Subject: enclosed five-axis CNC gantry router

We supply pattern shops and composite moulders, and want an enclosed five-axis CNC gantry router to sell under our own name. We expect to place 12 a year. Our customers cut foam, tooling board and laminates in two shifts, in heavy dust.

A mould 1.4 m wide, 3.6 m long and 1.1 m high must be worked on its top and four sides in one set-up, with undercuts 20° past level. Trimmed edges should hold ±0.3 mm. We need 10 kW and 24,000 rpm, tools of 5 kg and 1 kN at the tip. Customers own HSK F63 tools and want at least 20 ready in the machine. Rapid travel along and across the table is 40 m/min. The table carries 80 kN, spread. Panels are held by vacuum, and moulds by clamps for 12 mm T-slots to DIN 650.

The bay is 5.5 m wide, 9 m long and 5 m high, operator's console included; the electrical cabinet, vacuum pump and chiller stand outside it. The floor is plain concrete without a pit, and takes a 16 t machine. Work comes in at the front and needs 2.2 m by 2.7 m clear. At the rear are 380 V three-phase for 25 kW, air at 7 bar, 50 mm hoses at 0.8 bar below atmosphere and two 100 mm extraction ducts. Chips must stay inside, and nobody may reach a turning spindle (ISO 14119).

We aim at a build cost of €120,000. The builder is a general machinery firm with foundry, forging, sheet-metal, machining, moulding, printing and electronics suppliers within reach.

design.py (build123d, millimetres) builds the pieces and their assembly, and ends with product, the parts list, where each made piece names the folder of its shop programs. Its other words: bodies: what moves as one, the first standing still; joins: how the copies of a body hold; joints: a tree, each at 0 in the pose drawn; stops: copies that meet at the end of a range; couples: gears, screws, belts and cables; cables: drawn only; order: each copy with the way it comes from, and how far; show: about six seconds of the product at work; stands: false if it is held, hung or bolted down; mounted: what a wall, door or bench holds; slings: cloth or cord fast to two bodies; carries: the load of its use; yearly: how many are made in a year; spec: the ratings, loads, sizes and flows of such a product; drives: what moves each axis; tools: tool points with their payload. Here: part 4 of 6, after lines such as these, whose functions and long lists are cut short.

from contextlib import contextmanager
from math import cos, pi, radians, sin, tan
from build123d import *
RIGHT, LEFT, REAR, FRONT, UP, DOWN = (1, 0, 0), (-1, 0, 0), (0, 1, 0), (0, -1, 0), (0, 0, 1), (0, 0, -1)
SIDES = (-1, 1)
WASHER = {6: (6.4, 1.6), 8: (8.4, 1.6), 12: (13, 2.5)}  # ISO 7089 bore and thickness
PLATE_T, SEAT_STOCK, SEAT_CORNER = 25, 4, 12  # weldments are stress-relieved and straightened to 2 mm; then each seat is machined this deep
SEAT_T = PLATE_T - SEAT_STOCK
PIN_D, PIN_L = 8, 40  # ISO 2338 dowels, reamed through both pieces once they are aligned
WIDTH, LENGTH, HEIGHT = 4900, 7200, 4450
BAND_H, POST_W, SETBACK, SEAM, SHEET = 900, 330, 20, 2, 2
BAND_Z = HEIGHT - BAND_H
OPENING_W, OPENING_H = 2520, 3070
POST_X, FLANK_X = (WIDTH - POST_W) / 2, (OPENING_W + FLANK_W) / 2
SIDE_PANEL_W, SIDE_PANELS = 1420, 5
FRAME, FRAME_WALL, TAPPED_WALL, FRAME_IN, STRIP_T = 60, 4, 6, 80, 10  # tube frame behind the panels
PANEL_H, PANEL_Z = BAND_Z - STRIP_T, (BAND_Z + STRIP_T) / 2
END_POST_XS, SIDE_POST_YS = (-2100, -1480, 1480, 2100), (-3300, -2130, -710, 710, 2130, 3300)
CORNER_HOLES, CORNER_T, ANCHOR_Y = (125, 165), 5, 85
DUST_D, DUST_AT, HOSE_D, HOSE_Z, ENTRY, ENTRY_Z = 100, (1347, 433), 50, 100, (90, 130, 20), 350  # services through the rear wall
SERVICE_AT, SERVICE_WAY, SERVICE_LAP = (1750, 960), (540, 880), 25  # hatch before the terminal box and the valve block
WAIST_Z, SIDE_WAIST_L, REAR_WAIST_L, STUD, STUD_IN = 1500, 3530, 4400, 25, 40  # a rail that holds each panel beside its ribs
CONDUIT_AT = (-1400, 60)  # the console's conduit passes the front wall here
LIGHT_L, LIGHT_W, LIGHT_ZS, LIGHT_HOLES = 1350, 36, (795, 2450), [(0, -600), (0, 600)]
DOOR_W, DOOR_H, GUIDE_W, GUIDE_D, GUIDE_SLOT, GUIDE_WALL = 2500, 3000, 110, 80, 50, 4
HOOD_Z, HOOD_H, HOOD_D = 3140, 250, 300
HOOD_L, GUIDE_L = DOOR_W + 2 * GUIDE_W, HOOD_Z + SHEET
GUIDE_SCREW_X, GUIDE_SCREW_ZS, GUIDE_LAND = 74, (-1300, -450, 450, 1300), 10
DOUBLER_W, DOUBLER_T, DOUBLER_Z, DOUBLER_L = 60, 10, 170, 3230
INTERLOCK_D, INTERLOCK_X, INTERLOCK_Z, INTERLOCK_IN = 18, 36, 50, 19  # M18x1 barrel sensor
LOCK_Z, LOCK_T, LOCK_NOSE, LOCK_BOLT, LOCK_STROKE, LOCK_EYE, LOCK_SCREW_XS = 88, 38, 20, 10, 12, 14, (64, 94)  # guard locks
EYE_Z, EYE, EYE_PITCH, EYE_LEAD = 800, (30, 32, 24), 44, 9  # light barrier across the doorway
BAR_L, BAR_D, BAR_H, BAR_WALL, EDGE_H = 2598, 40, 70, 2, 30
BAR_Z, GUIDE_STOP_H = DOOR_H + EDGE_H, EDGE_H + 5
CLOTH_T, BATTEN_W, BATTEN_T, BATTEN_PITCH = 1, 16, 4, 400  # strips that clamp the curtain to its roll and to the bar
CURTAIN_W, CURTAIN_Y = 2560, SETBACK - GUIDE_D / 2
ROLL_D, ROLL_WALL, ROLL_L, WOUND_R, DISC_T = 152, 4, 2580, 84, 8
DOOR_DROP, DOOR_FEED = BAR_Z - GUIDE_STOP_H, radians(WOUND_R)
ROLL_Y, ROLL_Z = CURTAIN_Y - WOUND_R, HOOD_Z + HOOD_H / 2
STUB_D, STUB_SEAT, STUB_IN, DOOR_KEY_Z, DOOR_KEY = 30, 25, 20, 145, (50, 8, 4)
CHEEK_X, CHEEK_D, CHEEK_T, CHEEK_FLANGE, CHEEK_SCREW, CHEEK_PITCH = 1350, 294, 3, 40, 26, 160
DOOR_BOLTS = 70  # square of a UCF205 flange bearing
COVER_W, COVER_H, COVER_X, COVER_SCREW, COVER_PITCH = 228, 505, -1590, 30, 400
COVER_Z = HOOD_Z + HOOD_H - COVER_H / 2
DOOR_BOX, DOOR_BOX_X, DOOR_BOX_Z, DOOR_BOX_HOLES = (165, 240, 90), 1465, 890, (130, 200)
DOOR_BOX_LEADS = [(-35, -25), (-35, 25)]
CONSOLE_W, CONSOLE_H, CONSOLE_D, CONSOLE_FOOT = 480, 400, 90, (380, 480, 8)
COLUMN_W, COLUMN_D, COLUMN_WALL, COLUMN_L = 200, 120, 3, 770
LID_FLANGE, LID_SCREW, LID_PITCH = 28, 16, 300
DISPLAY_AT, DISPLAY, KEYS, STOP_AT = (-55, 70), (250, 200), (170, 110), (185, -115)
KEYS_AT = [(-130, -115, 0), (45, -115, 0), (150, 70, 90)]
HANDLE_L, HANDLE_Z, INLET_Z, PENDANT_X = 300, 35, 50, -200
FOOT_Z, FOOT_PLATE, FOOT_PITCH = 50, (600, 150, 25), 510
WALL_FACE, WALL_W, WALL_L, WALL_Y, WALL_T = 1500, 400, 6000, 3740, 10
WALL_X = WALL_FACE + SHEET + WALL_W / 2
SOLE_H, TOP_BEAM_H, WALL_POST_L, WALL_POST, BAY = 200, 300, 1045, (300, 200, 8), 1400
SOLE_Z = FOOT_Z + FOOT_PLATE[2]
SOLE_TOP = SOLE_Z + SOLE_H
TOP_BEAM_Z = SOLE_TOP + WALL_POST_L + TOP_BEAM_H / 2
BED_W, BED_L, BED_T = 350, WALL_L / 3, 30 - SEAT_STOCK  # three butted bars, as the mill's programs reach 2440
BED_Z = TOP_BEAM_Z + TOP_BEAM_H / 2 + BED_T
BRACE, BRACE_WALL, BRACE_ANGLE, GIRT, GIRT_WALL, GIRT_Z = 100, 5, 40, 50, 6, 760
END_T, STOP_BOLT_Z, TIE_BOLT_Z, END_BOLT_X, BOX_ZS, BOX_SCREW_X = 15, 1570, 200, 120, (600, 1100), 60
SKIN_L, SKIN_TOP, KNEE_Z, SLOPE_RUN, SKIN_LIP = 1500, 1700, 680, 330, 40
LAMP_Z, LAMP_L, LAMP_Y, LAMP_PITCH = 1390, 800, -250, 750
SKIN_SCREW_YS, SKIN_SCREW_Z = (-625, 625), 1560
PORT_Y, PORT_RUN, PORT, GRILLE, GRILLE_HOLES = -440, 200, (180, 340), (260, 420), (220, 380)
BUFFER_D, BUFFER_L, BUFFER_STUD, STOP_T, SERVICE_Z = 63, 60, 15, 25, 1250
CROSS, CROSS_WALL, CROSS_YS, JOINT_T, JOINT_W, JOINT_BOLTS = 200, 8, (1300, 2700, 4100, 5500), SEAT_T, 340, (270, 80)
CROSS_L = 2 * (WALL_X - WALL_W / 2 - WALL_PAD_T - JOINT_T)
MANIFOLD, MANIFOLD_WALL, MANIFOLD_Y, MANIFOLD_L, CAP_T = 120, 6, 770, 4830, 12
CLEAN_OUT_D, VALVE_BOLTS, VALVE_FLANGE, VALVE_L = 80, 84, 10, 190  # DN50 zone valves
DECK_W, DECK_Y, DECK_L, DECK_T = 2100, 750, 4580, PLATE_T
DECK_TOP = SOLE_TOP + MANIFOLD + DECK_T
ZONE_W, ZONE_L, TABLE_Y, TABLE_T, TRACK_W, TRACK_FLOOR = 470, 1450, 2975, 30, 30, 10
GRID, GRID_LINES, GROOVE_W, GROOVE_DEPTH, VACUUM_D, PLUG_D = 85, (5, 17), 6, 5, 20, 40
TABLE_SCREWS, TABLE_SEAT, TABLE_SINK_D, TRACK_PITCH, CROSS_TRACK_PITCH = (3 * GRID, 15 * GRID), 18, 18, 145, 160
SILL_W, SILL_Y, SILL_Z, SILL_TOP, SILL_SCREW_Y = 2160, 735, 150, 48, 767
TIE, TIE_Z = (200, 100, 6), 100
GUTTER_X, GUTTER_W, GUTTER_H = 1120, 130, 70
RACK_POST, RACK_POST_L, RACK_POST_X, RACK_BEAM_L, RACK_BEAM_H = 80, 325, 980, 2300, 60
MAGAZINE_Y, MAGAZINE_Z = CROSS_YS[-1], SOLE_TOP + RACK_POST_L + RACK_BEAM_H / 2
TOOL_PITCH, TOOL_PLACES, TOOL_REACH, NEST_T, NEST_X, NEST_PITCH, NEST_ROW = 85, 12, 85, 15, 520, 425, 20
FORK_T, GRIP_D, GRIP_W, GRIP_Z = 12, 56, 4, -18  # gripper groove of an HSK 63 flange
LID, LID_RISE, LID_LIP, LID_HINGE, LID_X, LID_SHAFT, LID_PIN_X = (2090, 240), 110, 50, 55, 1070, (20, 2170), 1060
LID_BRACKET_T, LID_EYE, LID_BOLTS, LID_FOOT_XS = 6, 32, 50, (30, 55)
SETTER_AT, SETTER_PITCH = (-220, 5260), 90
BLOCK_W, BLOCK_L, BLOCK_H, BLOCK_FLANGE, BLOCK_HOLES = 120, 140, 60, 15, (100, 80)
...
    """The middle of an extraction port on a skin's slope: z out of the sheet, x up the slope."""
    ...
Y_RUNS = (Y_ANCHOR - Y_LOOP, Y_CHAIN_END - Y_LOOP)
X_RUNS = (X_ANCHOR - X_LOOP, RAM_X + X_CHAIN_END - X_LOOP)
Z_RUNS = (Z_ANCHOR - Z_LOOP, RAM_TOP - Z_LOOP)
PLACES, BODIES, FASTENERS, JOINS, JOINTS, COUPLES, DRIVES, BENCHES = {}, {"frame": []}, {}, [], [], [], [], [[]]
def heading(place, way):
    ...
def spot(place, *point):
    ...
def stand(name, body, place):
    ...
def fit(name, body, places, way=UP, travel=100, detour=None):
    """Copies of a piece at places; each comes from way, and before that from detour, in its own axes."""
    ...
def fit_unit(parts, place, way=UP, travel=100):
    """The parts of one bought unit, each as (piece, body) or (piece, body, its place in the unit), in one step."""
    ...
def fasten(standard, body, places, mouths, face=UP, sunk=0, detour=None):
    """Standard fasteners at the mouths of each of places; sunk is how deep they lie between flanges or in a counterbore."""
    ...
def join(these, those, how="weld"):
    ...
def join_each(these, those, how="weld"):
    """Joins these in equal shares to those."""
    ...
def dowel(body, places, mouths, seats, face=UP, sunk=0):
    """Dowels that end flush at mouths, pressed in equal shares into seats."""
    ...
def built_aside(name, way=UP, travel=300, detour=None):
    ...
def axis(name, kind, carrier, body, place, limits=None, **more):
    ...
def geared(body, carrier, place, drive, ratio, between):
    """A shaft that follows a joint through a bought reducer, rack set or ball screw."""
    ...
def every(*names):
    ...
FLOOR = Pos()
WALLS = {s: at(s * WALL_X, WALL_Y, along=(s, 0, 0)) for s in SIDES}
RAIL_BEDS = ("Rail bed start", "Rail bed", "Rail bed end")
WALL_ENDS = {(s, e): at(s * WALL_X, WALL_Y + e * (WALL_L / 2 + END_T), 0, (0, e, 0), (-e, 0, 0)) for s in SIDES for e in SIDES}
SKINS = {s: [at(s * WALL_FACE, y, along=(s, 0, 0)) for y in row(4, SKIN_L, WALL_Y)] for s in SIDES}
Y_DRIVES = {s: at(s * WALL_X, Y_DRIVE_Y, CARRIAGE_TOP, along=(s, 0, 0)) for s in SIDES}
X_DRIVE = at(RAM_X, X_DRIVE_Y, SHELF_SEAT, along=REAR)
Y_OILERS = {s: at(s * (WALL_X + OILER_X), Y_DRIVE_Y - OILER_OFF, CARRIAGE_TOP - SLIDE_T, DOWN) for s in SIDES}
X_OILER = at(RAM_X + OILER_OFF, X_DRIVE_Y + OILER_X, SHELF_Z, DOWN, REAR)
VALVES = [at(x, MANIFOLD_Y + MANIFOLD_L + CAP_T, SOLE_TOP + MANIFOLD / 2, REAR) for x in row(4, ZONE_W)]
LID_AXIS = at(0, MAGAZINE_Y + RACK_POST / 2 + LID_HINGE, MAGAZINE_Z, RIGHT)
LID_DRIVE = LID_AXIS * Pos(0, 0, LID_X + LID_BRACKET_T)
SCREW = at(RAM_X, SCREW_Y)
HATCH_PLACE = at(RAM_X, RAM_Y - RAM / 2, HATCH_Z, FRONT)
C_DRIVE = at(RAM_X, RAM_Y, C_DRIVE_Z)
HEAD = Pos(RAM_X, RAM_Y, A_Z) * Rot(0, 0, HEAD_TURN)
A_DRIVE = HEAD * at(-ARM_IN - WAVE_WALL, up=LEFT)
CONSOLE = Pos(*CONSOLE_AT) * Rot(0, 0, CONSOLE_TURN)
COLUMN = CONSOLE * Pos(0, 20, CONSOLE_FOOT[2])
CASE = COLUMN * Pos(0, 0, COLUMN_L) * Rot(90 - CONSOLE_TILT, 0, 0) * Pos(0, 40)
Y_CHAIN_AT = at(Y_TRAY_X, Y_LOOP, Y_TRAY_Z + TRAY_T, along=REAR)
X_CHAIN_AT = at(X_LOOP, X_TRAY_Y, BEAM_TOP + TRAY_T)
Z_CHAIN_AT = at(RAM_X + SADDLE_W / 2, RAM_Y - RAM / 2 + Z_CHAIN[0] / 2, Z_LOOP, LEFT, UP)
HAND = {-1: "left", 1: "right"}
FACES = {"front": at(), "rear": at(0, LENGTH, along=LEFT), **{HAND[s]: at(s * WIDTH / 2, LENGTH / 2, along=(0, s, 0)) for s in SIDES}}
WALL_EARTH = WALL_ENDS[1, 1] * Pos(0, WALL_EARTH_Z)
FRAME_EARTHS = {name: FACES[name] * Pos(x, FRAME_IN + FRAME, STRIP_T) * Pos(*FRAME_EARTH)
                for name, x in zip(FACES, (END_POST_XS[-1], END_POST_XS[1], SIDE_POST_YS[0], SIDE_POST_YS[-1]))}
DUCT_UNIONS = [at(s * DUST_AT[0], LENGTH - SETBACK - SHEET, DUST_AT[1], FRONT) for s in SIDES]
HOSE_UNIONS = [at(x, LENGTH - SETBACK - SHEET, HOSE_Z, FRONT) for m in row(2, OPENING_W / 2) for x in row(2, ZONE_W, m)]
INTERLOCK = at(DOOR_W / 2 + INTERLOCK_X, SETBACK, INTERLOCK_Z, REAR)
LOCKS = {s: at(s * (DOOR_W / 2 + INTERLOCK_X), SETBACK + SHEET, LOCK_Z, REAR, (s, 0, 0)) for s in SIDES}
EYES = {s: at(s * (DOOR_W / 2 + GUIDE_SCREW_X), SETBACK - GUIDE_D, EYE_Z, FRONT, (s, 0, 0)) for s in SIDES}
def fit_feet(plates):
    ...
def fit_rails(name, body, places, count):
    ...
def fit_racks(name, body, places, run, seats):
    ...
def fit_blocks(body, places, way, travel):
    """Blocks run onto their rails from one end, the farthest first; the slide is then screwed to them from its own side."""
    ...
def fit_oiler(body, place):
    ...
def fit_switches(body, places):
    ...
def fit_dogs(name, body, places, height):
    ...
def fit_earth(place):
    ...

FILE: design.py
def lay_base():
    with built_aside("base"):
        beams = fit("Cross beam", "frame", [at(0, y, SOLE_Z + CROSS / 2) for y in CROSS_YS])
        flanges = [at(s * CROSS_L / 2, y, SOLE_Z + CROSS / 2, (s, 0, 0)) for y in CROSS_YS for s in SIDES]
        join_each(fit("Beam flange", "frame", flanges), beams)
        plates = [at(2 * s * ZONE_W, y, FOOT_Z, along=REAR) for y in CROSS_YS for s in SIDES]
        join_each(fit("Foot plate", "frame", plates, DOWN), beams)
        lines = [at(x, MANIFOLD_Y, SOLE_TOP + MANIFOLD / 2) for x in row(4, ZONE_W)]
        manifolds = fit("Vacuum beam", "frame", lines)
        join(manifolds, beams)
        join_each(fit("Blind cap", "frame", [p * at(up=FRONT) for p in lines]), manifolds)
        ports = [p * at(0, MANIFOLD_L, 0, REAR) for p in lines]
        join_each(fit("Port cap", "frame", ports), manifolds)
        join(fit("Deck", "frame", [at(z=DECK_TOP - DECK_T)]), manifolds)
        posts = fit("Magazine post", "frame", [at(s * RACK_POST_X, MAGAZINE_Y, SOLE_TOP) for s in SIDES])
        join(posts, beams[-1:])
        join(fit("Magazine beam", "frame", [at(0, MAGAZINE_Y, MAGAZINE_Z)]), posts)
        fit("Zone valve", "frame", VALVES)
        fasten("ISO4762 M8x20", "frame", VALVES, on(VALVE_FLANGE, corners(VALVE_BOLTS, VALVE_BOLTS)))  # with thread sealant
        fit_feet(plates)
    for s, wall in WALLS.items():
        with built_aside(f"{HAND[s]} wall", (s, 0, 0)):
            sole = fit("Wall sole", "frame", [wall * Pos(0, 0, SOLE_Z + SOLE_H / 2)])
            plates = [wall * Pos(0, y, FOOT_Z) for y in row(5, BAY)]
            join(fit("Foot plate", "frame", plates, DOWN), sole)
            join(fit("Wall pad", "frame", [at(s * (WALL_X - WALL_W / 2), y, SOLE_Z + CROSS / 2, (-s, 0, 0)) for y in CROSS_YS]), sole)
            web = fit("Wall post", "frame", [wall * Pos(0, y, SOLE_TOP) for y in row(5, BAY)])
            bays = [wall * Pos(0, y, SOLE_TOP + WALL_POST_L / 2) * Rot(0, 0, 180 * k) for k, y in enumerate(row(4, BAY))]
            web += fit("Wall brace", "frame", [p * Rot(-BRACE_ANGLE, 0, 0) for p in bays], RIGHT, 300)
            beam = fit("Wall beam", "frame", [wall * Pos(0, 0, TOP_BEAM_Z)])
            join(web, sole + beam)
            join(fit("Wall girt", "frame", [wall * Pos((GIRT - WALL_W) / 2, 0, GIRT_Z)], LEFT), web[:5])
            for name, y in zip(RAIL_BEDS, row(3, BED_L)):
                join(fit(name, "frame", [wall * Pos(0, y, BED_Z - BED_T)]), beam)
            join(fit("Wall end", "frame", [WALL_ENDS[s, e] * Pos(0, SOLE_Z, -END_T) for e in SIDES]), sole + beam)
            fit_feet(plates)
    fasten("ISO4762 M16x40", "frame", flanges, on(0, corners(*JOINT_BOLTS)), DOWN)
    lugs = [WALL_ENDS[s, -1] * Pos(0, TIE_BOLT_Z) for s in SIDES]
    with built_aside("front tie", FRONT):
        tie = fit("Front tie", "frame", [at(0, WALL_Y - WALL_L / 2 - 2 * END_T - TIE[0] / 2, TIE_Z)])
        join(fit("Tie lug", "frame", lugs, DOWN), tie)
    fasten("ISO4762 M12x30", "frame", lugs, [(s * END_BOLT_X, 0, END_T) for s in SIDES])
    fit_rails("Y rail", "frame", [wall * Pos(x, 0, BED_Z) for wall in WALLS.values() for x in row(2, Y_GAUGE)], Y_RAIL_HOLES)
    beds = [f"{RAIL_BEDS[1 + round(y / BED_L)]}-{wall}" for wall in (1, 2) for _, y in Y_RACK_PINS]
    fit_racks("Y rack", "frame", [wall * Pos(RACK_X, 0, BED_Z) for wall in WALLS.values()], Y_RACK, beds)
    fit_dogs("Y dog", "frame", [at(WALL_X + Y_SWITCH_X, y, BED_Z, along=REAR) for y in Y_DOG_YS], Y_DOG_H)


def lay_magazine():
    nests = [at(s * NEST_X, MAGAZINE_Y, MAGAZINE_Z + RACK_BEAM_H / 2) for s in SIDES]
    fit("Tool nest", "frame", nests)
    fasten("ISO7089 M6", "frame", nests, [(x, NEST_ROW, NEST_T) for x in row(3, NEST_PITCH)])
    fasten("ISO4762 M6x25", "frame", nests, [(x, NEST_ROW, NEST_T + WASHER[6][1]) for x in row(3, NEST_PITCH)])
    for nest in nests:
        places = [nest * Pos(x, -TOOL_REACH, NEST_T) for x in row(TOOL_PLACES, TOOL_PITCH)]
        forks = fit("Tool fork", "frame", places)
        fasten("ISO4762 M8x25", "frame", places, [(0, TOOL_REACH - NEST_ROW, FORK_T)])
        for k in (TOOL_PLACES // 2 - 1, TOOL_PLACES // 2):
            with built_aside(f"spare tool of {forks[k]}", FRONT, 80):
                join(fit_tool("frame", places[k] * Pos(0, 0, FORK_T / 2 - GRIP_Z)), [forks[k]], "snap")
    left, right = (at(s * LID_X, MAGAZINE_Y + RACK_POST / 2, MAGAZINE_Z, (0, 0, s), (s, 0, 0)) for s in SIDES)
    feet = [(x, LID_BRACKET_T, 0) for x in LID_FOOT_XS]
    bracket = fit("Lid bracket", "frame", [left], REAR)
    fasten("ISO7380 M8x16", "frame", [left], feet, REAR)
    join(fit("Lid bush", "frame", [LID_AXIS * Pos(0, 0, -LID_X)]), bracket, "press")
    with built_aside("magazine lid", RIGHT, 20, (0, 0, 200)):
        shaft = fit("Lid shaft", "lid", [LID_AXIS])
        _, y, z = spot(LID_AXIS, (LID_SHAFT[0] - LID[1]) / 2 + SHEET, LID_RISE)
        join(fit("Magazine lid", "lid", [at(0, y, z, DOWN)], DOWN), shaft)
    fit("Lid bracket", "frame", [right], RIGHT)
    fasten("ISO7380 M8x16", "frame", [right], feet, REAR)
    actuator = fit_unit([("Lid actuator", "frame"), ("Lid actuator hub", "lid")], LID_DRIVE)
    fasten("ISO4762 M6x16", "frame", [LID_DRIVE], on(-LID_BRACKET_T, corners(LID_BOLTS, LID_BOLTS)), DOWN)
    join(fasten("ISO2338 6x30", "lid", [LID_AXIS], [(0, -15, LID_PIN_X)], REAR), shaft, "press")
    axis("lid", "hinge", "frame", "lid", LID_AXIS * at(up=DOWN), (0, 90))
    # 35 N m at 6 bar, against 13 N m of the shut lid's weight
    DRIVES.append({"joint": "lid", "by": actuator, "rated": 35, "peak": 35, "speed": 90})

def lay_table():
    """Plates and tracks are bedded on levelling epoxy, which seals round each port; the machine then skims them flat itself."""
    zones = [at(x, y, DECK_TOP) for x, y in ZONES]
    plates = fit("Table plate", "frame", zones)
    fasten("ISO7089 M8", "frame", zones, on(TABLE_SEAT, corners(*TABLE_SCREWS)))
    fasten("ISO4762 M8x35", "frame", zones, on(TABLE_SEAT + WASHER[8][1], corners(*TABLE_SCREWS)))
    join_each(fit("Vacuum plug", "frame", [p * Pos(0, y, TABLE_T - GROOVE_DEPTH) for p in zones for y in PLUG_YS]), plates, "press")  # pushed in by hand, and pulled from the ports under the work
    fit("Long track", "frame", [at(x, TABLE_Y, DECK_TOP, along=REAR) for x in row(3, ZONE_W)])
    fit("Cross track", "frame", [at(x, y, DECK_TOP) for x, y in CROSS_TRACKS])
    fasten("ISO10642 M6x25", "frame", [FLOOR], on(DECK_TOP + TRACK_FLOOR, TRACK_SCREWS))
    fit("Tool setter", "frame", [at(*SETTER_AT, DECK_TOP)])
    fasten("ISO4762 M6x20", "frame", [FLOOR], on(DECK_TOP + 10, SETTER_SCREWS))
    fit("Gutter", "frame", [at(s * GUTTER_X, MANIFOLD_Y, SOLE_TOP, along=REAR) for s in SIDES], UP, 200)
    fasten("ISO7380-2 M6x10", "frame", [FLOOR], [(s * GUTTER_X, y, SOLE_TOP + SHEET) for s in SIDES for y in CROSS_YS])
    fit("Sill", "frame", [at(0, SILL_Y, DECK_TOP)], FRONT, 300)
    fasten("ISO7380-2 M6x10", "frame", [FLOOR], on(DECK_TOP + SHEET, SILL_SCREWS))
    lay_magazine()
    for s, skins in SKINS.items():
        for k, skin_place in enumerate(skins[:3]):
            with built_aside(f"{HAND[s]} skin {k + 1}", UP, 1500):
                port = skin_place * port_place(s * PORT_Y)
                sheet = fit(f"{HAND[s].title()} skin", "frame", [skin_place])
                if k == 0:
                    join(fit("Skin end", "frame", [skin_place * at(0, SHEET / 2 - s * (SKIN_L - SEAM + SHEET) / 2, 0, FRONT)], (0, 0, s)), sheet)
                hood = fit("Dust hood", "frame", [port * Pos(0, 0, -SHEET)], DOWN)
                fit("Port grille", "frame", [port])
                fasten("ISO7380 M6x16", "frame", [port], on(SHEET, corners(*GRILLE_HOLES)))
                if k == 0:
                    join(fit("Hood plug", "frame", [port * at(0, -s * (PORT[1] / 2 + 45), -65 - SHEET, (0, -s, 0))], UP, 40), hood, "press")
        fit("Plain skin", "frame", skins[3:], UP, 1500)
        lamps = [p * at(0, s * LAMP_Y, LAMP_Z, LEFT, UP) for p in skins]
        fit("Tube lamp", "frame", lamps)
        fasten("ISO7380 M6x16", "frame", lamps, [(0, y, 2) for y in row(2, LAMP_PITCH)])
        fasten("ISO7380-2 M6x10", "frame", skins, [(0, y, z) for y in SKIN_SCREW_YS for z in (GIRT_Z, SKIN_SCREW_Z)], LEFT)


def rack_drive(name, slide, body, seat, rack_copy, sense):
    """Servo, planetary reducer and flanged pinion on a slotted plate; a jack screw sets the mesh."""
    face, output, rotor = seat * Pos(0, 0, DRIVE_PLATE[2]), f"{name} pinion", f"{name} rotor"
    jack, level = seat * Pos(JACK_X, 0), JACK_BLOCK[2] / 2
    with built_aside(f"{name} jack"):
        fit("Jack block", body, [jack])
        fasten("ISO4035 M8", body, [jack], [(-JACK_BLOCK[0] / 2, 0, level)], LEFT)
        fasten("ISO4017 M8x40", body, [seat], [(-DRIVE_PLATE[0] / 2 - 40, 0, level)], LEFT)
    fasten("ISO4762 M8x35", body, [jack], [(0, y, JACK_BLOCK[2]) for y in row(2, JACK_PITCH)])
    with built_aside(f"{name} drive"):
        fit("Drive plate", body, [seat])
        _, carrier, sun = fit_unit([("Reducer case", body), ("Reducer carrier", output), ("Reducer sun", rotor)], face)
        fasten("ISO4762 M6x20", body, [face], on(-REDUCER_SEAT, REDUCER_SCREWS), DOWN)
        pinion, = fit("Pinion", output, [face], DOWN)
        fasten("ISO4762 M8x25", output, [face], on(HUB_Z - HUB_T, HUB_SCREWS), DOWN, 30)  # 12.9, with threadlocker: they grip to 1100 N m, against 462 at peak
    for x in row(2, DRIVE_BOLTS[0]):
        fasten("ISO7089 M12", body, [face], [(x, y, 0) for y in row(2, DRIVE_BOLTS[1])], detour=(x / 5, 0, 300))
    fasten("ISO4762 M12x35", body, [face], on(WASHER[12][1], corners(*DRIVE_BOLTS)))
    with built_aside(f"{name} servo"):
        motor = fit_unit([("Servo case", body), ("Servo rotor", rotor)], face * Pos(0, 0, REDUCER_L))
        fit("Servo key", rotor, [face * Pos(0, 0, REDUCER_L)], RIGHT)
    fasten("ISO4762 M12x35", body, [face], on(REDUCER_L + 16, bolt_circle(200, 4, 45)))
    geared(output, body, face, slide, sense * 360 / PINION_LEAD, [pinion, rack_copy])
    geared(rotor, body, face, output, REDUCER_RATIO, [sun, carrier])
    # 19.1 N m rated and 48 N m peak, through 10:1 at 97% on the pinion's radius
    DRIVES.append({"joint": slide, "by": motor, "rated": 5800, "peak": 14500, "speed": 750})


def lay_bridge():
    shoes = [at(s * WALL_X, BEAM_Y, CARRIAGE_TOP) for s in SIDES]
    for s in SIDES:
        place = at(s * WALL_X, CARRIAGE_Y, CARRIAGE_TOP - SLIDE_T)
        fit_blocks("bridge", [place * Pos(x, y, -BLOCK_H) for x, y in Y_BLOCKS], FRONT, 1500)
        with built_aside(f"{HAND[s]} carriage"):
            fit("Carriage plate", "bridge", [place])
            fit_oiler("bridge", Y_OILERS[s])
            if s > 0:
                fit_switches("bridge", [place * at(Y_SWITCH_X, up=DOWN)])
        fasten("ISO4762 M12x25", "bridge", [place], on(BLOCK_SEAT, Y_BLOCK_SCREWS), sunk=15)  # tightened once the bridge is dowelled on
    with built_aside("bridge", UP, 800):
        lay_beam(shoes)
        lay_saddle()
    fasten("ISO4762 M16x40", "bridge", shoes, on(SHOE_T, corners(*SHOE_BOLTS)))
    join_each(fasten("ISO2338 12x40", "bridge", shoes, on(-20, SHOE_PINS)), every("Carriage plate"), "press")
    for s, rack_copy in zip(SIDES, every("Y rack")):
        rack_drive(f"{HAND[s]} Y", "Y", "bridge", Y_DRIVES[s], rack_copy, -s)


def lay_beam(shoes):
    pads = [at(0, BEAM_FRONT, z, FRONT, UP) for z in row(2, X_GAUGE, BEAM_Z)]
    rib_z = BEAM_Z - RIB_PLAY / 2  # the ribs stand on the tube's floor
    with built_aside("bridge beam"):
        beam = fit("Bridge beam", "bridge", [at(0, BEAM_Y, BEAM_Z)])
        for x in RIB_XS:
            join(fit("Beam rib", "bridge", [at(s * x, BEAM_Y, rib_z, (s, 0, 0)) for s in SIDES], UP, BEAM_L / 2), beam)
        join(fit("End rib", "bridge", [at(s * (BEAM_L / 2 - RIB_T), BEAM_Y, rib_z, (s, 0, 0), (0, s, 0)) for s in SIDES]), beam)
        for y, x in zip(row(2, PAD_L), row(2, -RACK_PAD_L)):
            join(fit("Rail pad", "bridge", [p * Pos(0, y) for p in pads]), beam)
            join(fit("Rack pad", "bridge", [at(x, X_DRIVE_Y + RACK_X + RACK_HOLE_X, BEAM_TOP, along=REAR)]), beam)
        pedestals = fit("Pedestal", "bridge", [p * Pos(0, 0, SHOE_T) for p in shoes], DOWN)
        join(pedestals, beam)
        join_each(fit("Bridge shoe", "bridge", shoes, DOWN), pedestals)
    fit_rails("X rail", "bridge", [p * Pos(0, 0, PAD_T) for p in pads], X_RAIL_HOLES)
    fit_racks("X rack", "bridge", [at(0, X_DRIVE_Y + RACK_X, BEAM_TOP + PAD_T, along=REAR)], X_RACK, every("Rack pad"))
    fit_dogs("X dog", "bridge", [at(x, X_SWITCH[1], BEAM_TOP) for x in X_DOG_XS], X_DOG_H)


def lay_ram():
    back = at(RAM_X, RAM_Y + RAM / 2 + STANDOFF[1] + SEAT_T, 0, FRONT)
    blocks = [back * Pos(x, z, -BLOCK_H) for x, z in Z_BLOCKS]
    fit_blocks("ram", blocks, FRONT, 1100)
    with built_aside("ram", DOWN, 1400):
        tube = fit("Ram tube", "ram", [at(RAM_X, RAM_Y, RAM_Z + RAM_FOOT_T)])
        for z in RAM_RIB_ZS:
            join(fit("Ram rib", "ram", [at(RAM_X + RIB_PLAY / 2, RAM_Y, z)], UP, RAM_TOP - z), tube)
        join(fit("Ram foot", "ram", [at(RAM_X, RAM_Y, RAM_Z + RAM_FOOT_T, DOWN)]), tube)
        join(fit("Ram cap", "ram", [at(RAM_X, RAM_Y, RAM_TOP)]), tube)
        standoff = fit("Ram standoff", "ram", [at(RAM_X, RAM_Y + (RAM + STANDOFF[1]) / 2, RAM_PLATE_Z)], REAR)
        plate = fit("Ram plate", "ram", [back * Pos(0, RAM_PLATE_Z)], DOWN)
        join(standoff, tube + plate)
        join(fit("Rod lug", "ram", [at(RAM_X + s * ROD_X, RAM_Y + LUG_T / 2, LUG_Z, FRONT, (s, 0, 0)) for s in SIDES], RIGHT), tube)
        junction = at(RAM_X, RAM_Y + RAM_ENTRY_Y, RAM_TOP + RAM_CAP_T)
        fit("Ram junction", "ram", [junction])
        fasten("ISO7380 M6x10", "ram", [junction], on(3, corners(*JUNCTION_HOLES)))
        fit_dogs("Z dog", "ram", [back * at(Z_DOG_X, Z_DOG_Z, 0, DOWN, REAR)], Z_DOG_H)
        nut = SCREW * at(z=NUT_Z - NUT_BLOCK_H, along=LEFT)
        fit("Nut block", "ram", [nut], FRONT)
        fasten("ISO4762 M12x55", "ram", [nut], [(s * PILLOW_BOLT_X, NUT_OFF - NUT_EAR, NUT_BLOCK_H / 2) for s in SIDES], FRONT)
        dowel("ram", [back * Pos(0, RAM_PLATE_Z)], on(-PIN_L / 2, NUT_PINS), plate, DOWN, NUT_EAR)
    mouths = [p for x, z in Z_BLOCKS for p in on(SEAT_T, corners(*BLOCK_HOLES, x, z))]
    fasten("ISO4762 M12x35", "ram", [back], [m for m in mouths if abs(m[0]) < RAM / 2], sunk=15, detour=(0, -1600, 0))
    fasten("ISO4762 M12x35", "ram", [back], [m for m in mouths if abs(m[0]) > RAM / 2], sunk=500)


def lay_saddle():
    back = at(RAM_X, SADDLE_BACK, 0, FRONT)
    top, low = SCREW * Pos(0, 0, TOP_PILLOW_Z), SCREW * at(z=LOW_PILLOW_Z, up=DOWN, along=LEFT)
    blocks = [back * at(x, z, SEAT_STOCK - BLOCK_H, along=REAR) for x, z in X_BLOCKS]

    def fit_bearing_block(name, place, *way):
        with built_aside(name, *way):
            housing = fit("Bearing block", "saddle", [place])
            join(fit("Ring buffer", "saddle", [place], DOWN), housing, "press")
        fasten("ISO4762 M12x40", "saddle", [place], [(s * PILLOW_BOLT_X, SCREW_OFF + PLATE_T, PILLOW_H / 2) for s in SIDES], REAR)
        dowel("saddle", [place], [(s * PILLOW_BOLT_X, SCREW_OFF + PLATE_T, PILLOW_PIN_Z) for s in SIDES], plate, REAR)

    fit_blocks("saddle", blocks, REAR, 2000)
    with built_aside("saddle", FRONT, 500):
        plate = fit("Saddle plate", "saddle", [back])
        risers = [back * Pos(x, 0, PLATE_T) for x in row(2, Z_GAUGE)]
        join(fit("Rail riser", "saddle", [p * Pos(0, SADDLE_Z) for p in risers]), plate)
        uprights = fit("Saddle upright", "saddle", [at(RAM_X + s * (SADDLE_W - UPRIGHT[0]) / 2, SADDLE_FRONT - UPRIGHT[1] / 2, SADDLE_Z) for s in SIDES], FRONT)
        join(uprights, plate)
        brackets = [at(RAM_X + s * ROD_X, RAM_Y, CYLINDER_Z - BRACKET_T * (s > 0), (0, 0, s), (s, 0, 0)) for s in SIDES]
        join_each(fit("Cylinder bracket", "saddle", brackets, FRONT), uprights)
        shelf = fit("Drive shelf", "saddle", [at(RAM_X, SADDLE_BACK, SHELF_Z)], REAR)
        join(shelf, plate)
        join(fit("Saddle gusset", "saddle", [at(RAM_X + s * GUSSET_X - GUSSET_T / 2, SADDLE_BACK, SHELF_TOP, RIGHT) for s in SIDES], RIGHT, 300), plate + shelf)
        join(fit("Striker", "saddle", [at(RAM_X + s * STRIKER_X, SADDLE_BACK, BEAM_Z, REAR) for s in SIDES]), plate)
        side = at(RAM_X + SADDLE_W / 2, RAM_Y - RAM / 2 + Z_CHAIN[0] / 2)
        tray = fit("Z tray", "saddle", [side * at(z=Z_ANCHOR, up=RIGHT)])
        join(tray, uprights[1:] + fit("Cable duct", "saddle", [side * Pos(Z_TRAY_T + DUCT[0] / 2, DUCT_Y, DUCT_Z)], RIGHT))
        fit_rails("Z rail", "saddle", [p * Pos(0, Z_RAIL_Z, RISER_T) for p in risers], Z_RAIL_HOLES)
        fit_oiler("saddle", X_OILER)
        fit_switches("saddle", [back * Pos(x, z, PLATE_T) for x, z in Z_SWITCHES] + [at(RAM_X + X_SWITCH[0], X_SWITCH[1], SHELF_Z, DOWN, REAR)])
        lay_ram()
        fit_bearing_block("lower screw bearing", low, FRONT, SEAT_STOCK + 1, (0, 0, -500))
        screw, nut = fit_unit([("Ball screw", "Z screw"), ("Ball nut", "ram", Pos(0, 0, NUT_Z - TOP_PILLOW_Z))], top, UP, 2000)
        fasten("ISO4762 M8x30", "ram", [SCREW], on(NUT_Z + 14, NUT_SCREWS))
        inner, _ = fit_unit([("Steady inner ring", "Z screw"), ("Steady outer ring", "saddle")], low * Pos(0, 0, SEAT_FLOOR + 2), UP, 450)
        join([inner], [screw], "press")
        fit_bearing_block("upper screw bearing", top, UP, 500)
        inner, _ = fit_unit([("Thrust inner ring", "Z screw"), ("Thrust outer ring", "saddle")], top * Pos(0, 0, SEAT_FLOOR), UP, 150)
        join([inner], [screw], "press")
        fit("Bearing cap", "saddle", [top * Pos(0, 0, THRUST_TOP)])
        fasten("ISO4762 M6x16", "saddle", [top], on(THRUST_TOP + 6, bolt_circle(CAP_PCD, 4, 45)))
        fit("Screw locknut", "Z screw", [top * Pos(0, 0, THRUST_TOP)])
        coupling = fit("Coupling", "Z screw", [top * Pos(0, 0, PILLOW_H + 30)])
        face = SCREW * Pos(0, 0, SADDLE_TOP + MOTOR_PLATE[2])
        fit("Motor plate", "saddle", [SCREW * Pos(0, 0, SADDLE_TOP)])
        fasten("ISO4762 M10x35", "saddle", [face], on(0, MOTOR_PLATE_BOLTS))
        dowel("saddle", [face], on(0, MOTOR_PLATE_PINS), plate)  # once its pilot is clocked to the screw
        motor = fit_unit([("Z servo case", "saddle"), ("Z servo rotor", "Z screw")], face)
        fasten("ISO4762 M8x30", "saddle", [face], on(16, bolt_circle(Z_PCD, 4, 45)))
        join(coupling, [screw, motor[1]], "clamp")
        for s in SIDES:
            line = at(RAM_X + s * ROD_X, RAM_Y)
            fit_unit([("Balance cylinder", "saddle", Pos(0, 0, CYLINDER_Z)), ("Balance rod", "ram", Pos(0, 0, LUG_Z))], line, UP, 1500)
            fasten("ISO4762 M8x30", "saddle", [line], on(CYLINDER_Z + 14, corners(CYLINDER_BOLTS, CYLINDER_BOLTS)))
            fasten("ISO4762 M12x50", "ram", [line], [(0, -16, LUG_Z)], FRONT)
            fasten("ISO7040 M12", "ram", [line], [(0, 16, LUG_Z)], REAR)
    fasten("ISO4762 M12x35", "saddle", blocks, on(BLOCK_H + SEAT_T, corners(*BLOCK_HOLES)), sunk=UPRIGHT[1])
    geared("Z screw", "saddle", top, "Z", -360 / SCREW_LEAD, [screw, nut])
    # 11.5 N m rated and 28 N m peak, on a 10 mm lead at 90%; at 10 bar the two cylinders carry 2950 N of the ram's 3100 N
    DRIVES.append({"joint": "Z", "by": motor, "rated": 6500, "peak": 15800, "speed": 167, "brake": True})
    rack_drive("X", "X", "saddle", X_DRIVE, "X rack-1", 1)
    bottle = at(RAM_X, SADDLE_BACK, BOTTLE_Z, REAR, LEFT)
    fit("Nitrogen bottle", "saddle", [bottle])
    fasten("ISO4762 M8x25", "saddle", [bottle], on(6, corners(*BOTTLE_HOLES)))
    fit_chain("Z", "saddle", "ram", Z_CHAIN_AT, Z_RUNS, FRONT, "ISO7380 M6x10")
    link = at(RAM_X + (Z_CHAIN_X + Z_LINK_X) / 2, RAM_Y - RAM / 2, RAM_TOP - CHAIN_END / 2, FRONT)
    fit("Z chain link", "ram", [link])
    fasten("ISO7380 M6x10", "ram", [link], on(BRACKET_SHEET, corners(Z_CHAIN_X - Z_LINK_X, CHAIN_SCREWS)))


def fit_chain(name, carrier, body, place, runs, way, screw):
    fit_unit([(f"{name} chain run", carrier), (f"{name} chain loop", body)], place, way, 400)
    fasten(screw, carrier, [place], [(runs[0] - CHAIN_END / 2, y, 4) for y in row(2, CHAIN_SCREWS)])


def lay_services():
    stops = [end * Pos(0, STOP_BOLT_Z) for end in WALL_ENDS.values()]
    blocks = [at(s * X_STOP_X, BEAM_FRONT, BEAM_Z, FRONT, (s, 0, 0)) for s in SIDES]
    fit("Stop plate", "frame", stops)
    shelves = fit("Bellows shelf", "frame", stops)
    fasten("ISO4762 M12x40", "frame", stops, on(STOP_T + STOW_T, STOP_SCREWS))
    fit("Buffer", "frame", [p * at(0, CARRIAGE_TOP - SLIDE_T / 2 - STOP_BOLT_Z, 0, DOWN) for p in stops])
    for (s, e), shelf in zip(WALL_ENDS, shelves):
        place = at(s * WALL_X, CARRIAGE_Y + e * CARRIAGE_L / 2, BED_Z, (0, e, 0), (-e, 0, 0))
        plate, = fit("Carriage end", "bridge", [place])
        fasten("ISO7380 M6x12", "bridge", [place], [(x, BLOCK_H + SLIDE_T / 2, STOW_T) for x in row(2, Y_GAUGE)])
        cover = fit("Front bellows" if e < 0 else "Rear bellows", "frame", [place * Pos(0, 0, STOW_T)], REAR, 200)
        join(cover, [shelf, plate], "glue")  # hook-and-loop tape on both end frames, which peels off for service
    fit("Stop block", "bridge", blocks)
    fasten("ISO4762 M12x80", "bridge", blocks, on(X_STOP[2], X_STOP_SCREWS))
    fit("Buffer", "bridge", [p * at(z=X_BUFFER_Z, up=LEFT) for p in blocks])
    ends = [at(s * BEAM_L / 2, BEAM_Y, BEAM_Z, (s, 0, 0)) for s in SIDES]
    caps = fit("Beam cap", "bridge", ends)
    fasten("ISO7380 M8x16", "bridge", ends, on(BEAM_CAP_T, corners(RIB_BOLTS, RIB_BOLTS)))
    for s, cap in zip(SIDES, caps):
        cover = fit(f"{HAND[s].title()} bellows", "bridge", [at(RAM_X + s * SADDLE_W / 2, SADDLE_SEAT, BEAM_Z, (s, 0, 0))], LEFT, 150)
        join(cover, [cap, "Saddle plate-1"], "glue")  # hook-and-loop tape on both end frames, which peels off for service
    pump = at(PUMP_X, BEAM_Y + BEAM / 2, BEAM_Z, REAR)
    fit("Oil pump", "bridge", [pump])
    fasten("ISO7380 M6x10", "bridge", [pump], on(3, corners(*PUMP_HOLES)))
    arms = [at(WALL_X + WALL_W / 2, y, Y_TRAY_Z) for y in TRAY_ARM_YS]
    fit("Tray arm", "frame", arms, RIGHT)
    fasten("ISO7380 M8x16", "frame", arms, [(TRAY_ARM_T, y, z) for y, z in TRAY_ARM_HOLES], RIGHT)
    fit("Y tray", "frame", [at(Y_TRAY_X, y, Y_TRAY_Z, along=REAR) for y in row(2, Y_TRAY_L, Y_TRAY_Y)], FRONT, 300)
    fasten("ISO7380-2 M6x10", "frame", [FLOOR], [(Y_TRAY_X, y, Y_TRAY_Z + TRAY_T) for y in TRAY_ARM_YS])
    fit("X tray", "bridge", [at(X_TRAY[0], X_TRAY_Y, BEAM_TOP)], REAR, 300)
    fasten("ISO7380-2 M6x10", "bridge", [FLOOR], [(x, X_TRAY_Y, BEAM_TOP + TRAY_T) for x in X_TRAY_SCREWS])
    fit_chain("Y", "frame", "bridge", Y_CHAIN_AT, Y_RUNS, UP, "ISO7380 M6x16")
    fasten("ISO7040 M6", "frame", [Y_CHAIN_AT], [(Y_RUNS[0] - CHAIN_END / 2, y, -TRAY_T) for y in row(2, CHAIN_SCREWS)], DOWN)
    fit_chain("X", "bridge", "saddle", X_CHAIN_AT, X_RUNS, UP, "ISO7380 M6x16")
    for name, body, place, height in (("Y", "bridge", at(Y_TRAY_X - CHAIN[0] / 2, Y_CHAIN_END - CHAIN_END / 2, CARRIAGE_TOP, along=REAR), Y_BRACKET_H),
                                      ("X", "saddle", at(RAM_X + X_CHAIN_END - CHAIN_END / 2, X_TRAY_Y - CHAIN[0] / 2, SHELF_TOP, along=LEFT), X_BRACKET_H)):
        fit(f"{name} chain bracket", body, [place])
        fasten("ISO4762 M6x16", body, [place], [(x, BRACKET_HOLE, BRACKET_SHEET) for x in row(2, CHAIN_SCREWS)])
        fasten("ISO7380 M6x10", body, [place], [(x, BRACKET_SHEET, height) for x in row(2, CHAIN_SCREWS)], REAR)
    stations = [WALL_ENDS[end] * Pos(0, BOX_ZS[1]) for end in ((-1, -1), (1, -1), (-1, 1))]
    fit("Stop station", "frame", stations)
    release, valves = (WALL_ENDS[1, e] * Pos(0, SERVICE_Z) for e in SIDES)
    fit("Door release", "frame", [release])
    fit("Valve block", "frame", [valves])
    fit_earth(WALL_EARTH)
    fasten("ISO7380 M6x10", "frame", stations + [release, valves], [(s * BOX_SCREW_X, 0, 3) for s in SIDES])
    fit("Terminal box", "frame", [WALL_ENDS[1, 1] * Pos(0, sum(BOX_ZS) / 2)])
    fasten("ISO7380 M6x10", "frame", [WALL_ENDS[1, 1]], [(s * BOX_SCREW_X, z, 3) for s in SIDES for z in BOX_ZS])


def rotary_drive(name, body, output, place, turn=0):
    """Frameless motor, hollow rotor shaft, strain-wave reducer, brake and encoder; all screws take threadlocker."""
    rotor = f"{name} rotor"
    with built_aside(f"{name} drive", heading(place, UP), 150):
        _, flange, wave = fit_unit([("Wave case", body), ("Wave output", output, Rot(0, 0, turn)), ("Wave generator", rotor)], place)
        shaft = fit("Rotor shaft", rotor, [place])
        fasten("ISO4762 M3x10", rotor, [place], on(WAVE_T + SPIGOT + SHAFT_FLANGE_T, bolt_circle(SHAFT_PCD, 4)))
        magnets = fit("Head rotor", rotor, [place])
        join(magnets, shaft, "glue")
        inner, _ = fit_unit([("Tail inner ring", rotor), ("Tail outer ring", body)], place)
        with built_aside(f"{name} stator", heading(place, UP), 150):
            housing = fit("Motor housing", body, [place])
            stator = fit("Head stator", body, [place], DOWN)
            join(stator, housing, "glue")
            fit("Motor socket", body, [place], RIGHT, 20)
        fit_unit([("Head brake", body), ("Brake disc", rotor)], place)
        fasten("ISO4762 M4x30", body, [place], on(BRAKE_TOP, bolt_circle(BRAKE_PCD, 3)))
        fit("Encoder ring", rotor, [place])
        for s in SIDES:
            fasten("ISO4026 M3x8", rotor, [place], [(0, s * (BRAKE_FLATS / 2 + 8), GRUB_Z)], (0, s, 0))
        fit("Encoder head", body, [place])
        fasten("ISO4762 M3x10", body, [place], on(BRAKE_TOP + 5, bolt_circle(ENCODER_PCD, 3, 60)))
        join([inner], shaft, "press")
        liner = fit("Cable liner", output, [place], DOWN, 150)
        join([flange] + fit("Liner bush", output, [place], UP, 20), liner, "press")
    fasten("ISO4762 M6x40", body, [place], on(WAVE_T + HOUSING_FLANGE, WAVE_SCREWS))
    geared(rotor, body, place, name, -WAVE_RATIO, [wave, flange])
    # 3.6 N m rated and 8 N m peak through 120:1 at 78%; 1000 N at the tool's tip asks 310 N m, and tilts C with 630 N m of the 850 allowed
    DRIVES.append({"joint": name, "by": stator + magnets, "rated": 335, "peak": 750, "speed": 150, "brake": True})


def fit_tool(body, place):
    holder = fit("Tool holder", body, [place])
    join(holder, fit("Cutter", body, [place], DOWN), "clamp")  # the ER collet and its nut are drawn as one with the holder
    return holder


def lay_head():
    collar = C_DRIVE * Pos(0, 0, -WAVE_WALL)
    with built_aside("C axis", DOWN, 150):
        fit("Head collar", "ram", [collar])
        rotary_drive("C", "ram", "arm", C_DRIVE, HEAD_TURN)
    fasten("ISO4762 M10x50", "ram", [collar], on(COLLAR_H - COLLAR_SEAT, bolt_circle(COLLAR_PCD, 8, 22.5)), DOWN, 30)
    arm = fit("Head arm", "arm", [HEAD], DOWN)
    join(fit("Strain relief", "arm", [HEAD * at(-ARM_IN - WAVE_WALL - SEAT_SINK, 0, ARM_TOP - WAY_DROP, LEFT)]), arm, "press")
    fasten("ISO4762 M6x60", "arm", [HEAD], on(ARM_TOP - SPIGOT - NECK_SEAT, NECK_SCREWS), DOWN, 30)
    rotary_drive("A", "arm", "carrier", A_DRIVE)
    fit("Arm cover", "arm", [HEAD * Pos(-ARM_OUT, 0)], LEFT)
    fasten("ISO4762 M4x16", "arm", [HEAD], [(-ARM_OUT - ARM_COVER_SEAT, y, z) for y, z in ARM_COVER_SCREWS], LEFT)
    fit("Spindle carrier", "carrier", [HEAD], RIGHT, 200)
    fasten("ISO4762 M6x20", "carrier", [HEAD], [(-SPINDLE / 2 - CARRIER_SEAT, y, z) for y, z in OUTPUT_SCREWS], RIGHT)
    dock = HEAD * at(-SPINDLE / 2, up=RIGHT)
    fit("Spindle dock", "carrier", [dock])
    fasten("ISO4762 M4x12", "carrier", [dock], [(0, y, 0) for y in row(2, DOCK_PITCH)], sunk=DOCK_H)
    motor = fit_unit([("Spindle body", "carrier"), ("Spindle shaft", "tool")], HEAD, RIGHT, 200)
    for s in SIDES:
        fasten("ISO4762 M8x25", "carrier", [HEAD], [(x, s * (SPINDLE / 2 + CARRIER_CHEEK), z) for x, z in CARRIER_SCREWS], (0, s, 0))
    with built_aside("tool", DOWN, 60):
        join(motor[1:], fit_tool("tool", HEAD * Pos(0, 0, -NOSE)), "clamp")  # the sprung drawbar, which air opens
    DRIVES.append({"joint": "spindle", "by": motor, "rated": 9, "peak": 11, "speed": 144000})
    with built_aside("hatch", FRONT):
        fit("Hatch", "ram", [HATCH_PLACE])
        posts = corners(*BOARD_HOLES)
        fit("Board spacer", "ram", [HATCH_PLACE * at(x, y, 0, DOWN) for x, y in posts])
        fasten("ISO4762 M3x6", "ram", [HATCH_PLACE], on(SHEET, posts))
        fit("Sensor board", "ram", [HATCH_PLACE * at(z=-SPACER_L, up=DOWN, along=LEFT)])
        fasten("ISO4762 M3x6", "ram", [HATCH_PLACE], on(-SPACER_L - BOARD_T, posts), DOWN)
    fasten("ISO7380 M4x8", "ram", [HATCH_PLACE], on(SHEET, corners(*HATCH_HOLES)))

def lay_enclosure():
    rail_zs = [z - SHEET - FRAME / 2 for z in (BAND_Z, HEIGHT)]
    for name, face in FACES.items():
        end = name in ("front", "rear")
        feet = [face * Pos(x, FRAME_IN + FRAME) for x in (END_POST_XS if end else SIDE_POST_YS)]
        line = face * Pos(0, FRAME_IN)
        with built_aside(f"{name} frame", heading(face, FRONT), 400):
            plates = fit("Post plate", "frame", feet)
            posts = fit("Frame post", "frame", [p * Pos(0, 0, STRIP_T) for p in feet])
            join_each(posts, plates)
            if end:
                join(fit("End rail", "frame", [line * Pos(0, 0, z) for z in rail_zs], FRONT), posts)
            else:
                for piece, z, fellows in (("Side strip", 0, plates), *(("Side rail", z, posts) for z in rail_zs), ("Side waist rail", WAIST_Z, posts)):
                    halves = [fit(piece, "frame", [line * at(z=z, along=(s, 0, 0))], (0, -s, 0))[0] for s in SIDES]
                    join_each(fellows, halves)
                    join(halves[:1], halves[1:])
                join_each(fit("Panel stud", "frame", [line * at(x, -FRAME / 2, WAIST_Z, FRONT) for x in SIDE_STUD_YS]), halves)
            if name == "rear":
                join(fit("Rear strip", "frame", [line], FRONT), plates)
                waist = fit("Rear waist rail", "frame", [line * Pos(0, 0, WAIST_Z)], FRONT)
                join(posts + fit("Panel stud", "frame", [line * at(x, -FRAME / 2, WAIST_Z, FRONT) for x in REAR_STUD_XS]), waist)
            if name == "front":
                join_each(plates, fit("Front strip", "frame", [line * at(s * OPENING_W / 2, along=(s, 0, 0)) for s in SIDES]))
                join(fit("Door header", "frame", [line * Pos(0, 0, OPENING_H + SHEET + FRAME / 2)], FRONT), posts[1:3])
            fit_earth(FRAME_EARTHS[name])
    knees = [at(s * (WIDTH / 2 - FRAME_IN), LENGTH / 2 + e * (LENGTH / 2 - FRAME_IN), z - FRAME / 2, DOWN, (0, -e, 0) if s == e else (-s, 0, 0))
             for s in SIDES for e in SIDES for z in rail_zs]
    fit("Corner plate", "frame", knees, UP, 20, (-250, -250, 0))
    fasten("ISO7380 M6x12", "frame", knees, [p for u in CORNER_HOLES for p in ((u, 0, CORNER_T), (0, u, CORNER_T))], detour=(-250, -250, 0))
    for s in SIDES:
        with built_aside(f"{HAND[s]} front", FRONT, 150):
            sheet = fit(f"{HAND[s].title()} front panel", "frame", [at(s * FLANK_X, SETBACK, PANEL_Z, REAR, LEFT)])
            join(fit("Door doubler", "frame", [at(s * (DOOR_W / 2 + GUIDE_SCREW_X), SETBACK + SHEET, DOUBLER_Z)], REAR), sheet)
            if s > 0:
                leads = [at(DOOR_BOX_X + x, SETBACK + SHEET, DOOR_BOX_Z + z, REAR) for x, z in DOOR_BOX_LEADS]
            else:
                leads = [at(x, SETBACK, z, FRONT) for x, z in ((-CHEEK_X - 60, DOOR_H), CONDUIT_AT)]
            join(fit("Large grommet", "frame", leads), sheet, "press")
    sides = row(SIDE_PANELS, SIDE_PANEL_W)
    for name, where, xs, setback, z in (
            ("Left rear panel", ["rear"], [FLANK_X], SETBACK, PANEL_Z), ("Right rear panel", ["rear"], [-FLANK_X], SETBACK, PANEL_Z),
            ("Lintel", ["front"], [0], SETBACK, (OPENING_H + BAND_Z) / 2), ("Front post", ["front"], [-POST_X, POST_X], 0, PANEL_Z),
            ("Rear panel", ["rear"], row(2, OPENING_W / 2), SETBACK, PANEL_Z),
            ("Rear post", ["rear"], [-POST_X, POST_X], 0, PANEL_Z), ("Side panel", ["left", "right"], sides, SETBACK, PANEL_Z),
            ("End band", ["front", "rear"], [0], 0, BAND_Z + BAND_H / 2), ("Side band", ["left", "right"], sides, 0, BAND_Z + BAND_H / 2)):
        fit(name, "frame", [FACES[w] * at(x, setback, z, REAR, LEFT) for w in where for x in xs], DOWN, 150)
    bays = [LENGTH / 2 + y for y in sides]
    fit("Roof end tray", "frame", [at(0, bays[0], HEIGHT, along=LEFT), at(0, bays[-1], HEIGHT)], UP, 300)
    fit("Roof tray", "frame", [at(0, y, HEIGHT) for y in bays[:-1]] + [at(0, y, HEIGHT, along=LEFT) for y in bays[1:]], UP, 300)
    for name, face in FACES.items():
        xs = END_SCREW_XS if name in ("front", "rear") else SIDE_SCREW_YS
        foot = [(x, FRAME_IN, STRIP_T + SHEET) for x in xs if name != "front" or abs(x) > OPENING_W / 2]
        fasten("ISO7380-2 M6x10", "frame", [face], foot + [(x, FRAME_IN, z) for x in xs for z in (BAND_Z + SHEET, HEIGHT + SHEET)], detour=(0, 180, 0))
    fasten("ISO7380-2 M6x10", "frame", [FLOOR], [(x, FRAME_IN, OPENING_H) for x in LINTEL_SCREW_XS], DOWN, detour=(0, 150, 0))
    for name, xs in (("rear", REAR_STUD_XS), ("left", SIDE_STUD_YS), ("right", SIDE_STUD_YS)):
        fasten("ISO7380-2 M6x10", "frame", [FACES[name]], [(x, SETBACK, WAIST_Z) for x in xs], FRONT)
    service = at(SERVICE_AT[0], LENGTH - SETBACK, SERVICE_AT[1], REAR)
    join(fit("Clinch nut", "frame", [service * at(x, y, -SHEET, DOWN) for x, y in SERVICE_SCREWS], UP, 20), every("Right rear panel"), "press")
    fit("Service cover", "frame", [service])
    fasten("ISO7380 M5x8", "frame", [service], on(SHEET, SERVICE_SCREWS))
    for name, d, places in (("Duct union", DUST_D, DUCT_UNIONS), ("Hose union", HOSE_D, HOSE_UNIONS)):
        fit(name, "frame", places, UP, 200)
        fasten("ISO7380 M6x10", "frame", places, on(-SHEET, union_screws(d)), DOWN)
    join(fit("Cable entry", "frame", [at(FLANK_X, LENGTH - SETBACK, ENTRY_Z, REAR)]), every("Right rear panel"), "press")
    lights = [at(s * POST_X, 0, z, FRONT) for s in SIDES for z in LIGHT_ZS]
    join_each(fit("Small grommet", "frame", [p * at(z=-SHEET, up=DOWN) for p in lights], UP, 170), every("Front post"), "press")
    fit("Light strip", "frame", lights)
    fasten("ISO7380 M4x10", "frame", lights, on(-SHEET, LIGHT_HOLES), DOWN, 150)


def fit_cheek(place, top):
    """A door cheek with clinch nuts in its rear flange and in the flange that lies on top."""
    cheek = fit("Door cheek", "frame", [place])
    nuts = [at(CHEEK_D / 2 - CHEEK_T, y, CHEEK_SCREW, LEFT) for y in row(2, CHEEK_PITCH)]
    nuts += [at(x, top * (HOOD_H / 2 - SHEET - CHEEK_T), CHEEK_SCREW, (0, -top, 0)) for x in row(2, CHEEK_PITCH)]
    join(fit("Clinch nut", "frame", [place * nut for nut in nuts], UP, 20), cheek, "press")


def lay_door():
    guides = [at(s * DOOR_W / 2, CURTAIN_Y, GUIDE_L / 2, (0, 0, s), (s, 0, 0)) for s in SIDES]
    for s, guide in zip(SIDES, guides):
        with built_aside(f"{HAND[s]} door guide", FRONT):
            join(fit("Door guide", "frame", [guide]), fit("Guide stop", "frame", [at(s * DOOR_W / 2, CURTAIN_Y, along=(s, 0, 0))], LEFT))
    fasten("ISO4762 M6x25", "frame", guides, [(GUIDE_SCREW_X, GUIDE_D / 2 + SHEET + DOUBLER_T, z) for z in GUIDE_SCREW_ZS], REAR, 150)
    fit("Door switch", "frame", [INTERLOCK], UP, 180)
    fit("Switch nut", "frame", [INTERLOCK * Pos(0, 0, SHEET)], UP, 180)
    for s, place in LOCKS.items():
        name = f"{HAND[s]} lock"
        lock = fit_unit([("Guard lock", "frame"), ("Lock plunger", name)], place, UP, 180)
        fasten("ISO4762 M6x50", "frame", [place], [(x - INTERLOCK_X, 0, LOCK_T) for x in LOCK_SCREW_XS], sunk=100)
        axis(name, "slide", "frame", name, place * at(up=DOWN), (0, LOCK_STROKE), after={"door roll": -DOOR_DROP / DOOR_FEED})
        DRIVES.append({"joint": name, "by": lock, "rated": 20, "peak": 40, "speed": 100})
    fit("Photocell", "frame", EYES.values())
    fasten("ISO7380 M4x8", "frame", EYES.values(), [(0, y, 3) for y in row(2, EYE_PITCH)])
    top = at(0, CURTAIN_Y, BAR_Z + BAR_H)
    with built_aside("bottom bar", UP, 200):
        fit("Safety edge", "door", [top * Pos(0, 0, -BAR_H)])
        fit("Bottom bar", "door", [top * Pos(0, 0, -BAR_H / 2)])
        hem = fit("Curtain hem", "door", [top])
        batten = top * Pos(0, -BATTEN_W / 2, CLOTH_T)
        fit("Curtain batten", "door", [batten])
        fasten("ISO4762 M6x80", "door", [batten], [(x, 0, BATTEN_T) for x in BATTEN_XS])
    curtain = fit("Curtain", "frame", [top])
    left, right = (at(s * ROLL_L / 2, ROLL_Y, ROLL_Z, (s, 0, 0)) for s in SIDES)
    cheeks = [at(s * CHEEK_X, SETBACK - CHEEK_D / 2, ROLL_Z, (-s, 0, 0)) for s in SIDES]
    with built_aside("door head", FRONT, 400):
        roll = at(0, ROLL_Y, ROLL_Z, RIGHT)
        tube = fit("Roll tube", "door roll", [roll])
        discs = fit("Roll disc", "door roll", [p * Pos(0, 0, -DISC_T - 5) for p in (left, right)])
        join(discs, tube)
        stubs = fit("Drive stub", "door roll", [left]) + fit("Idle stub", "door roll", [right])
        join_each(stubs, discs)
        wound = stand("Curtain roll", "door roll", roll)
        BENCHES[-1].append({"put": [wound], "in_place": "wound"})
        join([wound], tube, "glue")  # the cloth's end is taped in line, then clamped by the batten; two turns stay on the tube when the door is shut
        batten = roll * at(-ROLL_D / 2 - CLOTH_T, up=LEFT, along=UP)
        fit("Curtain batten", "door roll", [batten])
        fasten("ISO7380 M6x10", "door roll", [batten], [(x, 0, BATTEN_T) for x in BATTEN_XS])
        fit("Door key", "door roll", [left * Pos(0, 0, DOOR_KEY_Z)], RIGHT)
        bearing, motor_place = at(CHEEK_X - CHEEK_T, ROLL_Y, ROLL_Z, LEFT), at(-CHEEK_X, ROLL_Y, ROLL_Z, LEFT)
        with built_aside("driven cheek", LEFT, 200):
            fit_cheek(cheeks[0], 1)
            motor = fit_unit([("Door motor", "frame"), ("Door motor hub", "door roll")], motor_place)
            fasten("ISO7380 M10x16", "frame", [motor_place], on(-CHEEK_T, corners(DOOR_BOLTS, DOOR_BOLTS)), DOWN, 30)
        with built_aside("idle cheek", RIGHT, 200):
            fit_cheek(cheeks[1], -1)
            _, inner = fit_unit([("Door bearing", "frame"), ("Door bearing ring", "door roll")], bearing)
            fasten("ISO7380 M10x35", "frame", [bearing], on(-CHEEK_T, corners(DOOR_BOLTS, DOOR_BOLTS)), DOWN)
            fasten("ISO7040 M10", "frame", [bearing], on(14, corners(DOOR_BOLTS, DOOR_BOLTS)), sunk=15)
        join([inner], stubs[1:], "press")
    fasten("ISO7380 M5x20", "frame", cheeks, [(CHEEK_D / 2 + SHEET + DOUBLER_T, y, CHEEK_SCREW) for y in row(2, CHEEK_PITCH)], RIGHT, 150)
    join(curtain, hem + [wound], "glue")  # roll, hanging part and hem are one cloth, drawn in three parts
    fit("Door hood", "frame", [at(0, SETBACK, HOOD_Z)], FRONT, 350)
    fasten("ISO7380 M5x8", "frame", [FLOOR], on(HOOD_Z + HOOD_H, corners(2 * (CHEEK_X - CHEEK_SCREW), CHEEK_PITCH, 0, SETBACK - CHEEK_D / 2)))
    cover = at(COVER_X, SETBACK - HOOD_D / 2, COVER_Z, RIGHT)
    with built_aside("door drive cover", FRONT, 350):
        shell = fit("Drive cover", "frame", [cover])
        join(fit("Clinch nut", "frame", [cover * at(HOOD_D / 2 - SHEET, y, COVER_SCREW, LEFT) for y in row(2, COVER_PITCH)]), shell, "press")
        join(fit("Cover side", "frame", [cover * Pos(-SHEET / 2, (SHEET - HOOD_H) / 2, COVER_W - SHEET)]), shell)
    fasten("ISO7380 M5x8", "frame", [cover], [(HOOD_D / 2 + SHEET, y, COVER_SCREW) for y in row(2, COVER_PITCH)], RIGHT)
    control = at(DOOR_BOX_X, SETBACK, DOOR_BOX_Z, FRONT)
    fit("Door control", "frame", [control])
    fasten("ISO7380 M6x16", "frame", [control], on(-SHEET, corners(*DOOR_BOX_HOLES)), DOWN, 150)
    axis("door", "cord", "frame", "door", at(0, CURTAIN_Y + 3, ROLL_Z, DOWN), (0, DOOR_DROP))
    axis("door roll", "hinge", "frame", "door roll", roll, (-DOOR_DROP / DOOR_FEED, 0), holds_by=motor)
    COUPLES.append({"follows": "door", "drive": "door roll", "ratio": -DOOR_FEED, "drum": wound})
    # 0.75 kW through a 15:1 worm
    DRIVES.append({"joint": "door roll", "by": motor, "rated": 60, "peak": 120, "speed": 560, "brake": True})


def lay_console():
    face = CASE * Pos(0, 0, CONSOLE_D + 2 * SHEET)
    with built_aside("console", FRONT):
        foot = fit("Console foot", "frame", [CONSOLE])
        column = fit("Console column", "frame", [COLUMN])
        case = fit("Console case", "frame", [CASE])
        join(column, foot + case)
        join(fit("Large grommet", "frame", [COLUMN * at(COLUMN_W / 2, 0, INLET_Z, RIGHT)]), column, "press")
        join(fit("Small grommet", "frame", [CASE * at(PENDANT_X, -CONSOLE_H / 2, HANDLE_Z, FRONT)]), case, "press")
        nuts = [face * at(x, s * (CONSOLE_H / 2 - SHEET), -LID_SCREW, (0, -s, 0)) for s in SIDES for x in row(2, LID_PITCH)]
        join(fit("Clinch nut", "frame", nuts), case, "press")
        handle = CASE * at(CONSOLE_W / 2, 0, HANDLE_Z, RIGHT, UP)
        fit("Console handle", "frame", [handle])
        fasten("ISO7380 M6x12", "frame", [handle], [(0, y, -SHEET) for y in row(2, HANDLE_L)], DOWN)
        with built_aside("console front", heading(face, UP)):
            fit("Console front", "frame", [face * Rot(0, 180, 0)])
            display = face * Pos(*DISPLAY_AT)
            keys = [face * Pos(x, y) * Rot(0, 0, turn) for x, y, turn in KEYS_AT]
            fit_unit([("Display", "frame"), ("Screen", "frame")], display)
            fit("Key panel", "frame", keys)
            for places, (w, h) in (([display], DISPLAY), (keys, KEYS)):
                fasten("ISO7380 M4x10", "frame", places, on(-SHEET, corners(w - 14, h - 14)), DOWN)
            fit("Stop button", "frame", [face * Pos(*STOP_AT)])
            fit("Button nut", "frame", [face * at(*STOP_AT, -SHEET, DOWN)])
        for s in SIDES:
            fasten("ISO7380 M5x8", "frame", [face], [(x, s * (CONSOLE_H / 2 + SHEET), -LID_SCREW) for x in row(2, LID_PITCH)], (0, s, 0))
        join(fit("Handwheel", "frame", [CASE * at(-CONSOLE_W / 2, 0, HANDLE_Z, LEFT, UP)]), case, "magnet")


lay_base()
lay_table()
lay_bridge()
lay_services()
lay_head()
lay_enclosure()
lay_door()
lay_console()


# Cables and hoses

CABLES = []


def cable(d, *corner_points, finish="black rubber"):
    """A cable through (body, point) or (body, point, bend radius), rounded at each corner."""
    points = [Vector(*c[1]) for c in corner_points]
    legs = [b - a for a, b in zip(points, points[1:])]
    through = [(corner_points[0][0], points[0], legs[0])]
    for k, (body, _, *radius) in enumerate(corner_points[1:-1]):
        before, after = legs[k], legs[k + 1]
        room = min(before.length * (0.9 if k == 0 else 0.49), after.length * (0.9 if k == len(legs) - 2 else 0.49))
        back = min((radius[0] if radius else 6 * d) * tan(radians(before.get_angle(after)) / 2), room)
        through.append((body, points[k + 1] - before.normalized() * back, before))
        if back > 0.5:
            through.append((body, points[k + 1] + after.normalized() * back, after))
    through.append((corner_points[-1][0], points[-1], legs[-1]))
    CABLES.append({"d": d, "finish": finish, "through": [[body, [round(v, 2) for v in p], [round(v, 4) for v in way.normalized()]] for body, p, way in through]})


def via(body, *points, place=FLOOR):
    return [(body, spot(place, *p)) for p in points]


def through_chain(carrier, body, place, size, runs, lane):
    low, r = size[1] / 2, size[2]
    return (via(carrier, (runs[0], lane, low), (100, lane, low), place=place) + [(body, spot(place, -r, lane, z), r) for z in (low, low + 2 * r)]
            + via(body, (runs[1], lane, low + 2 * r), place=place))
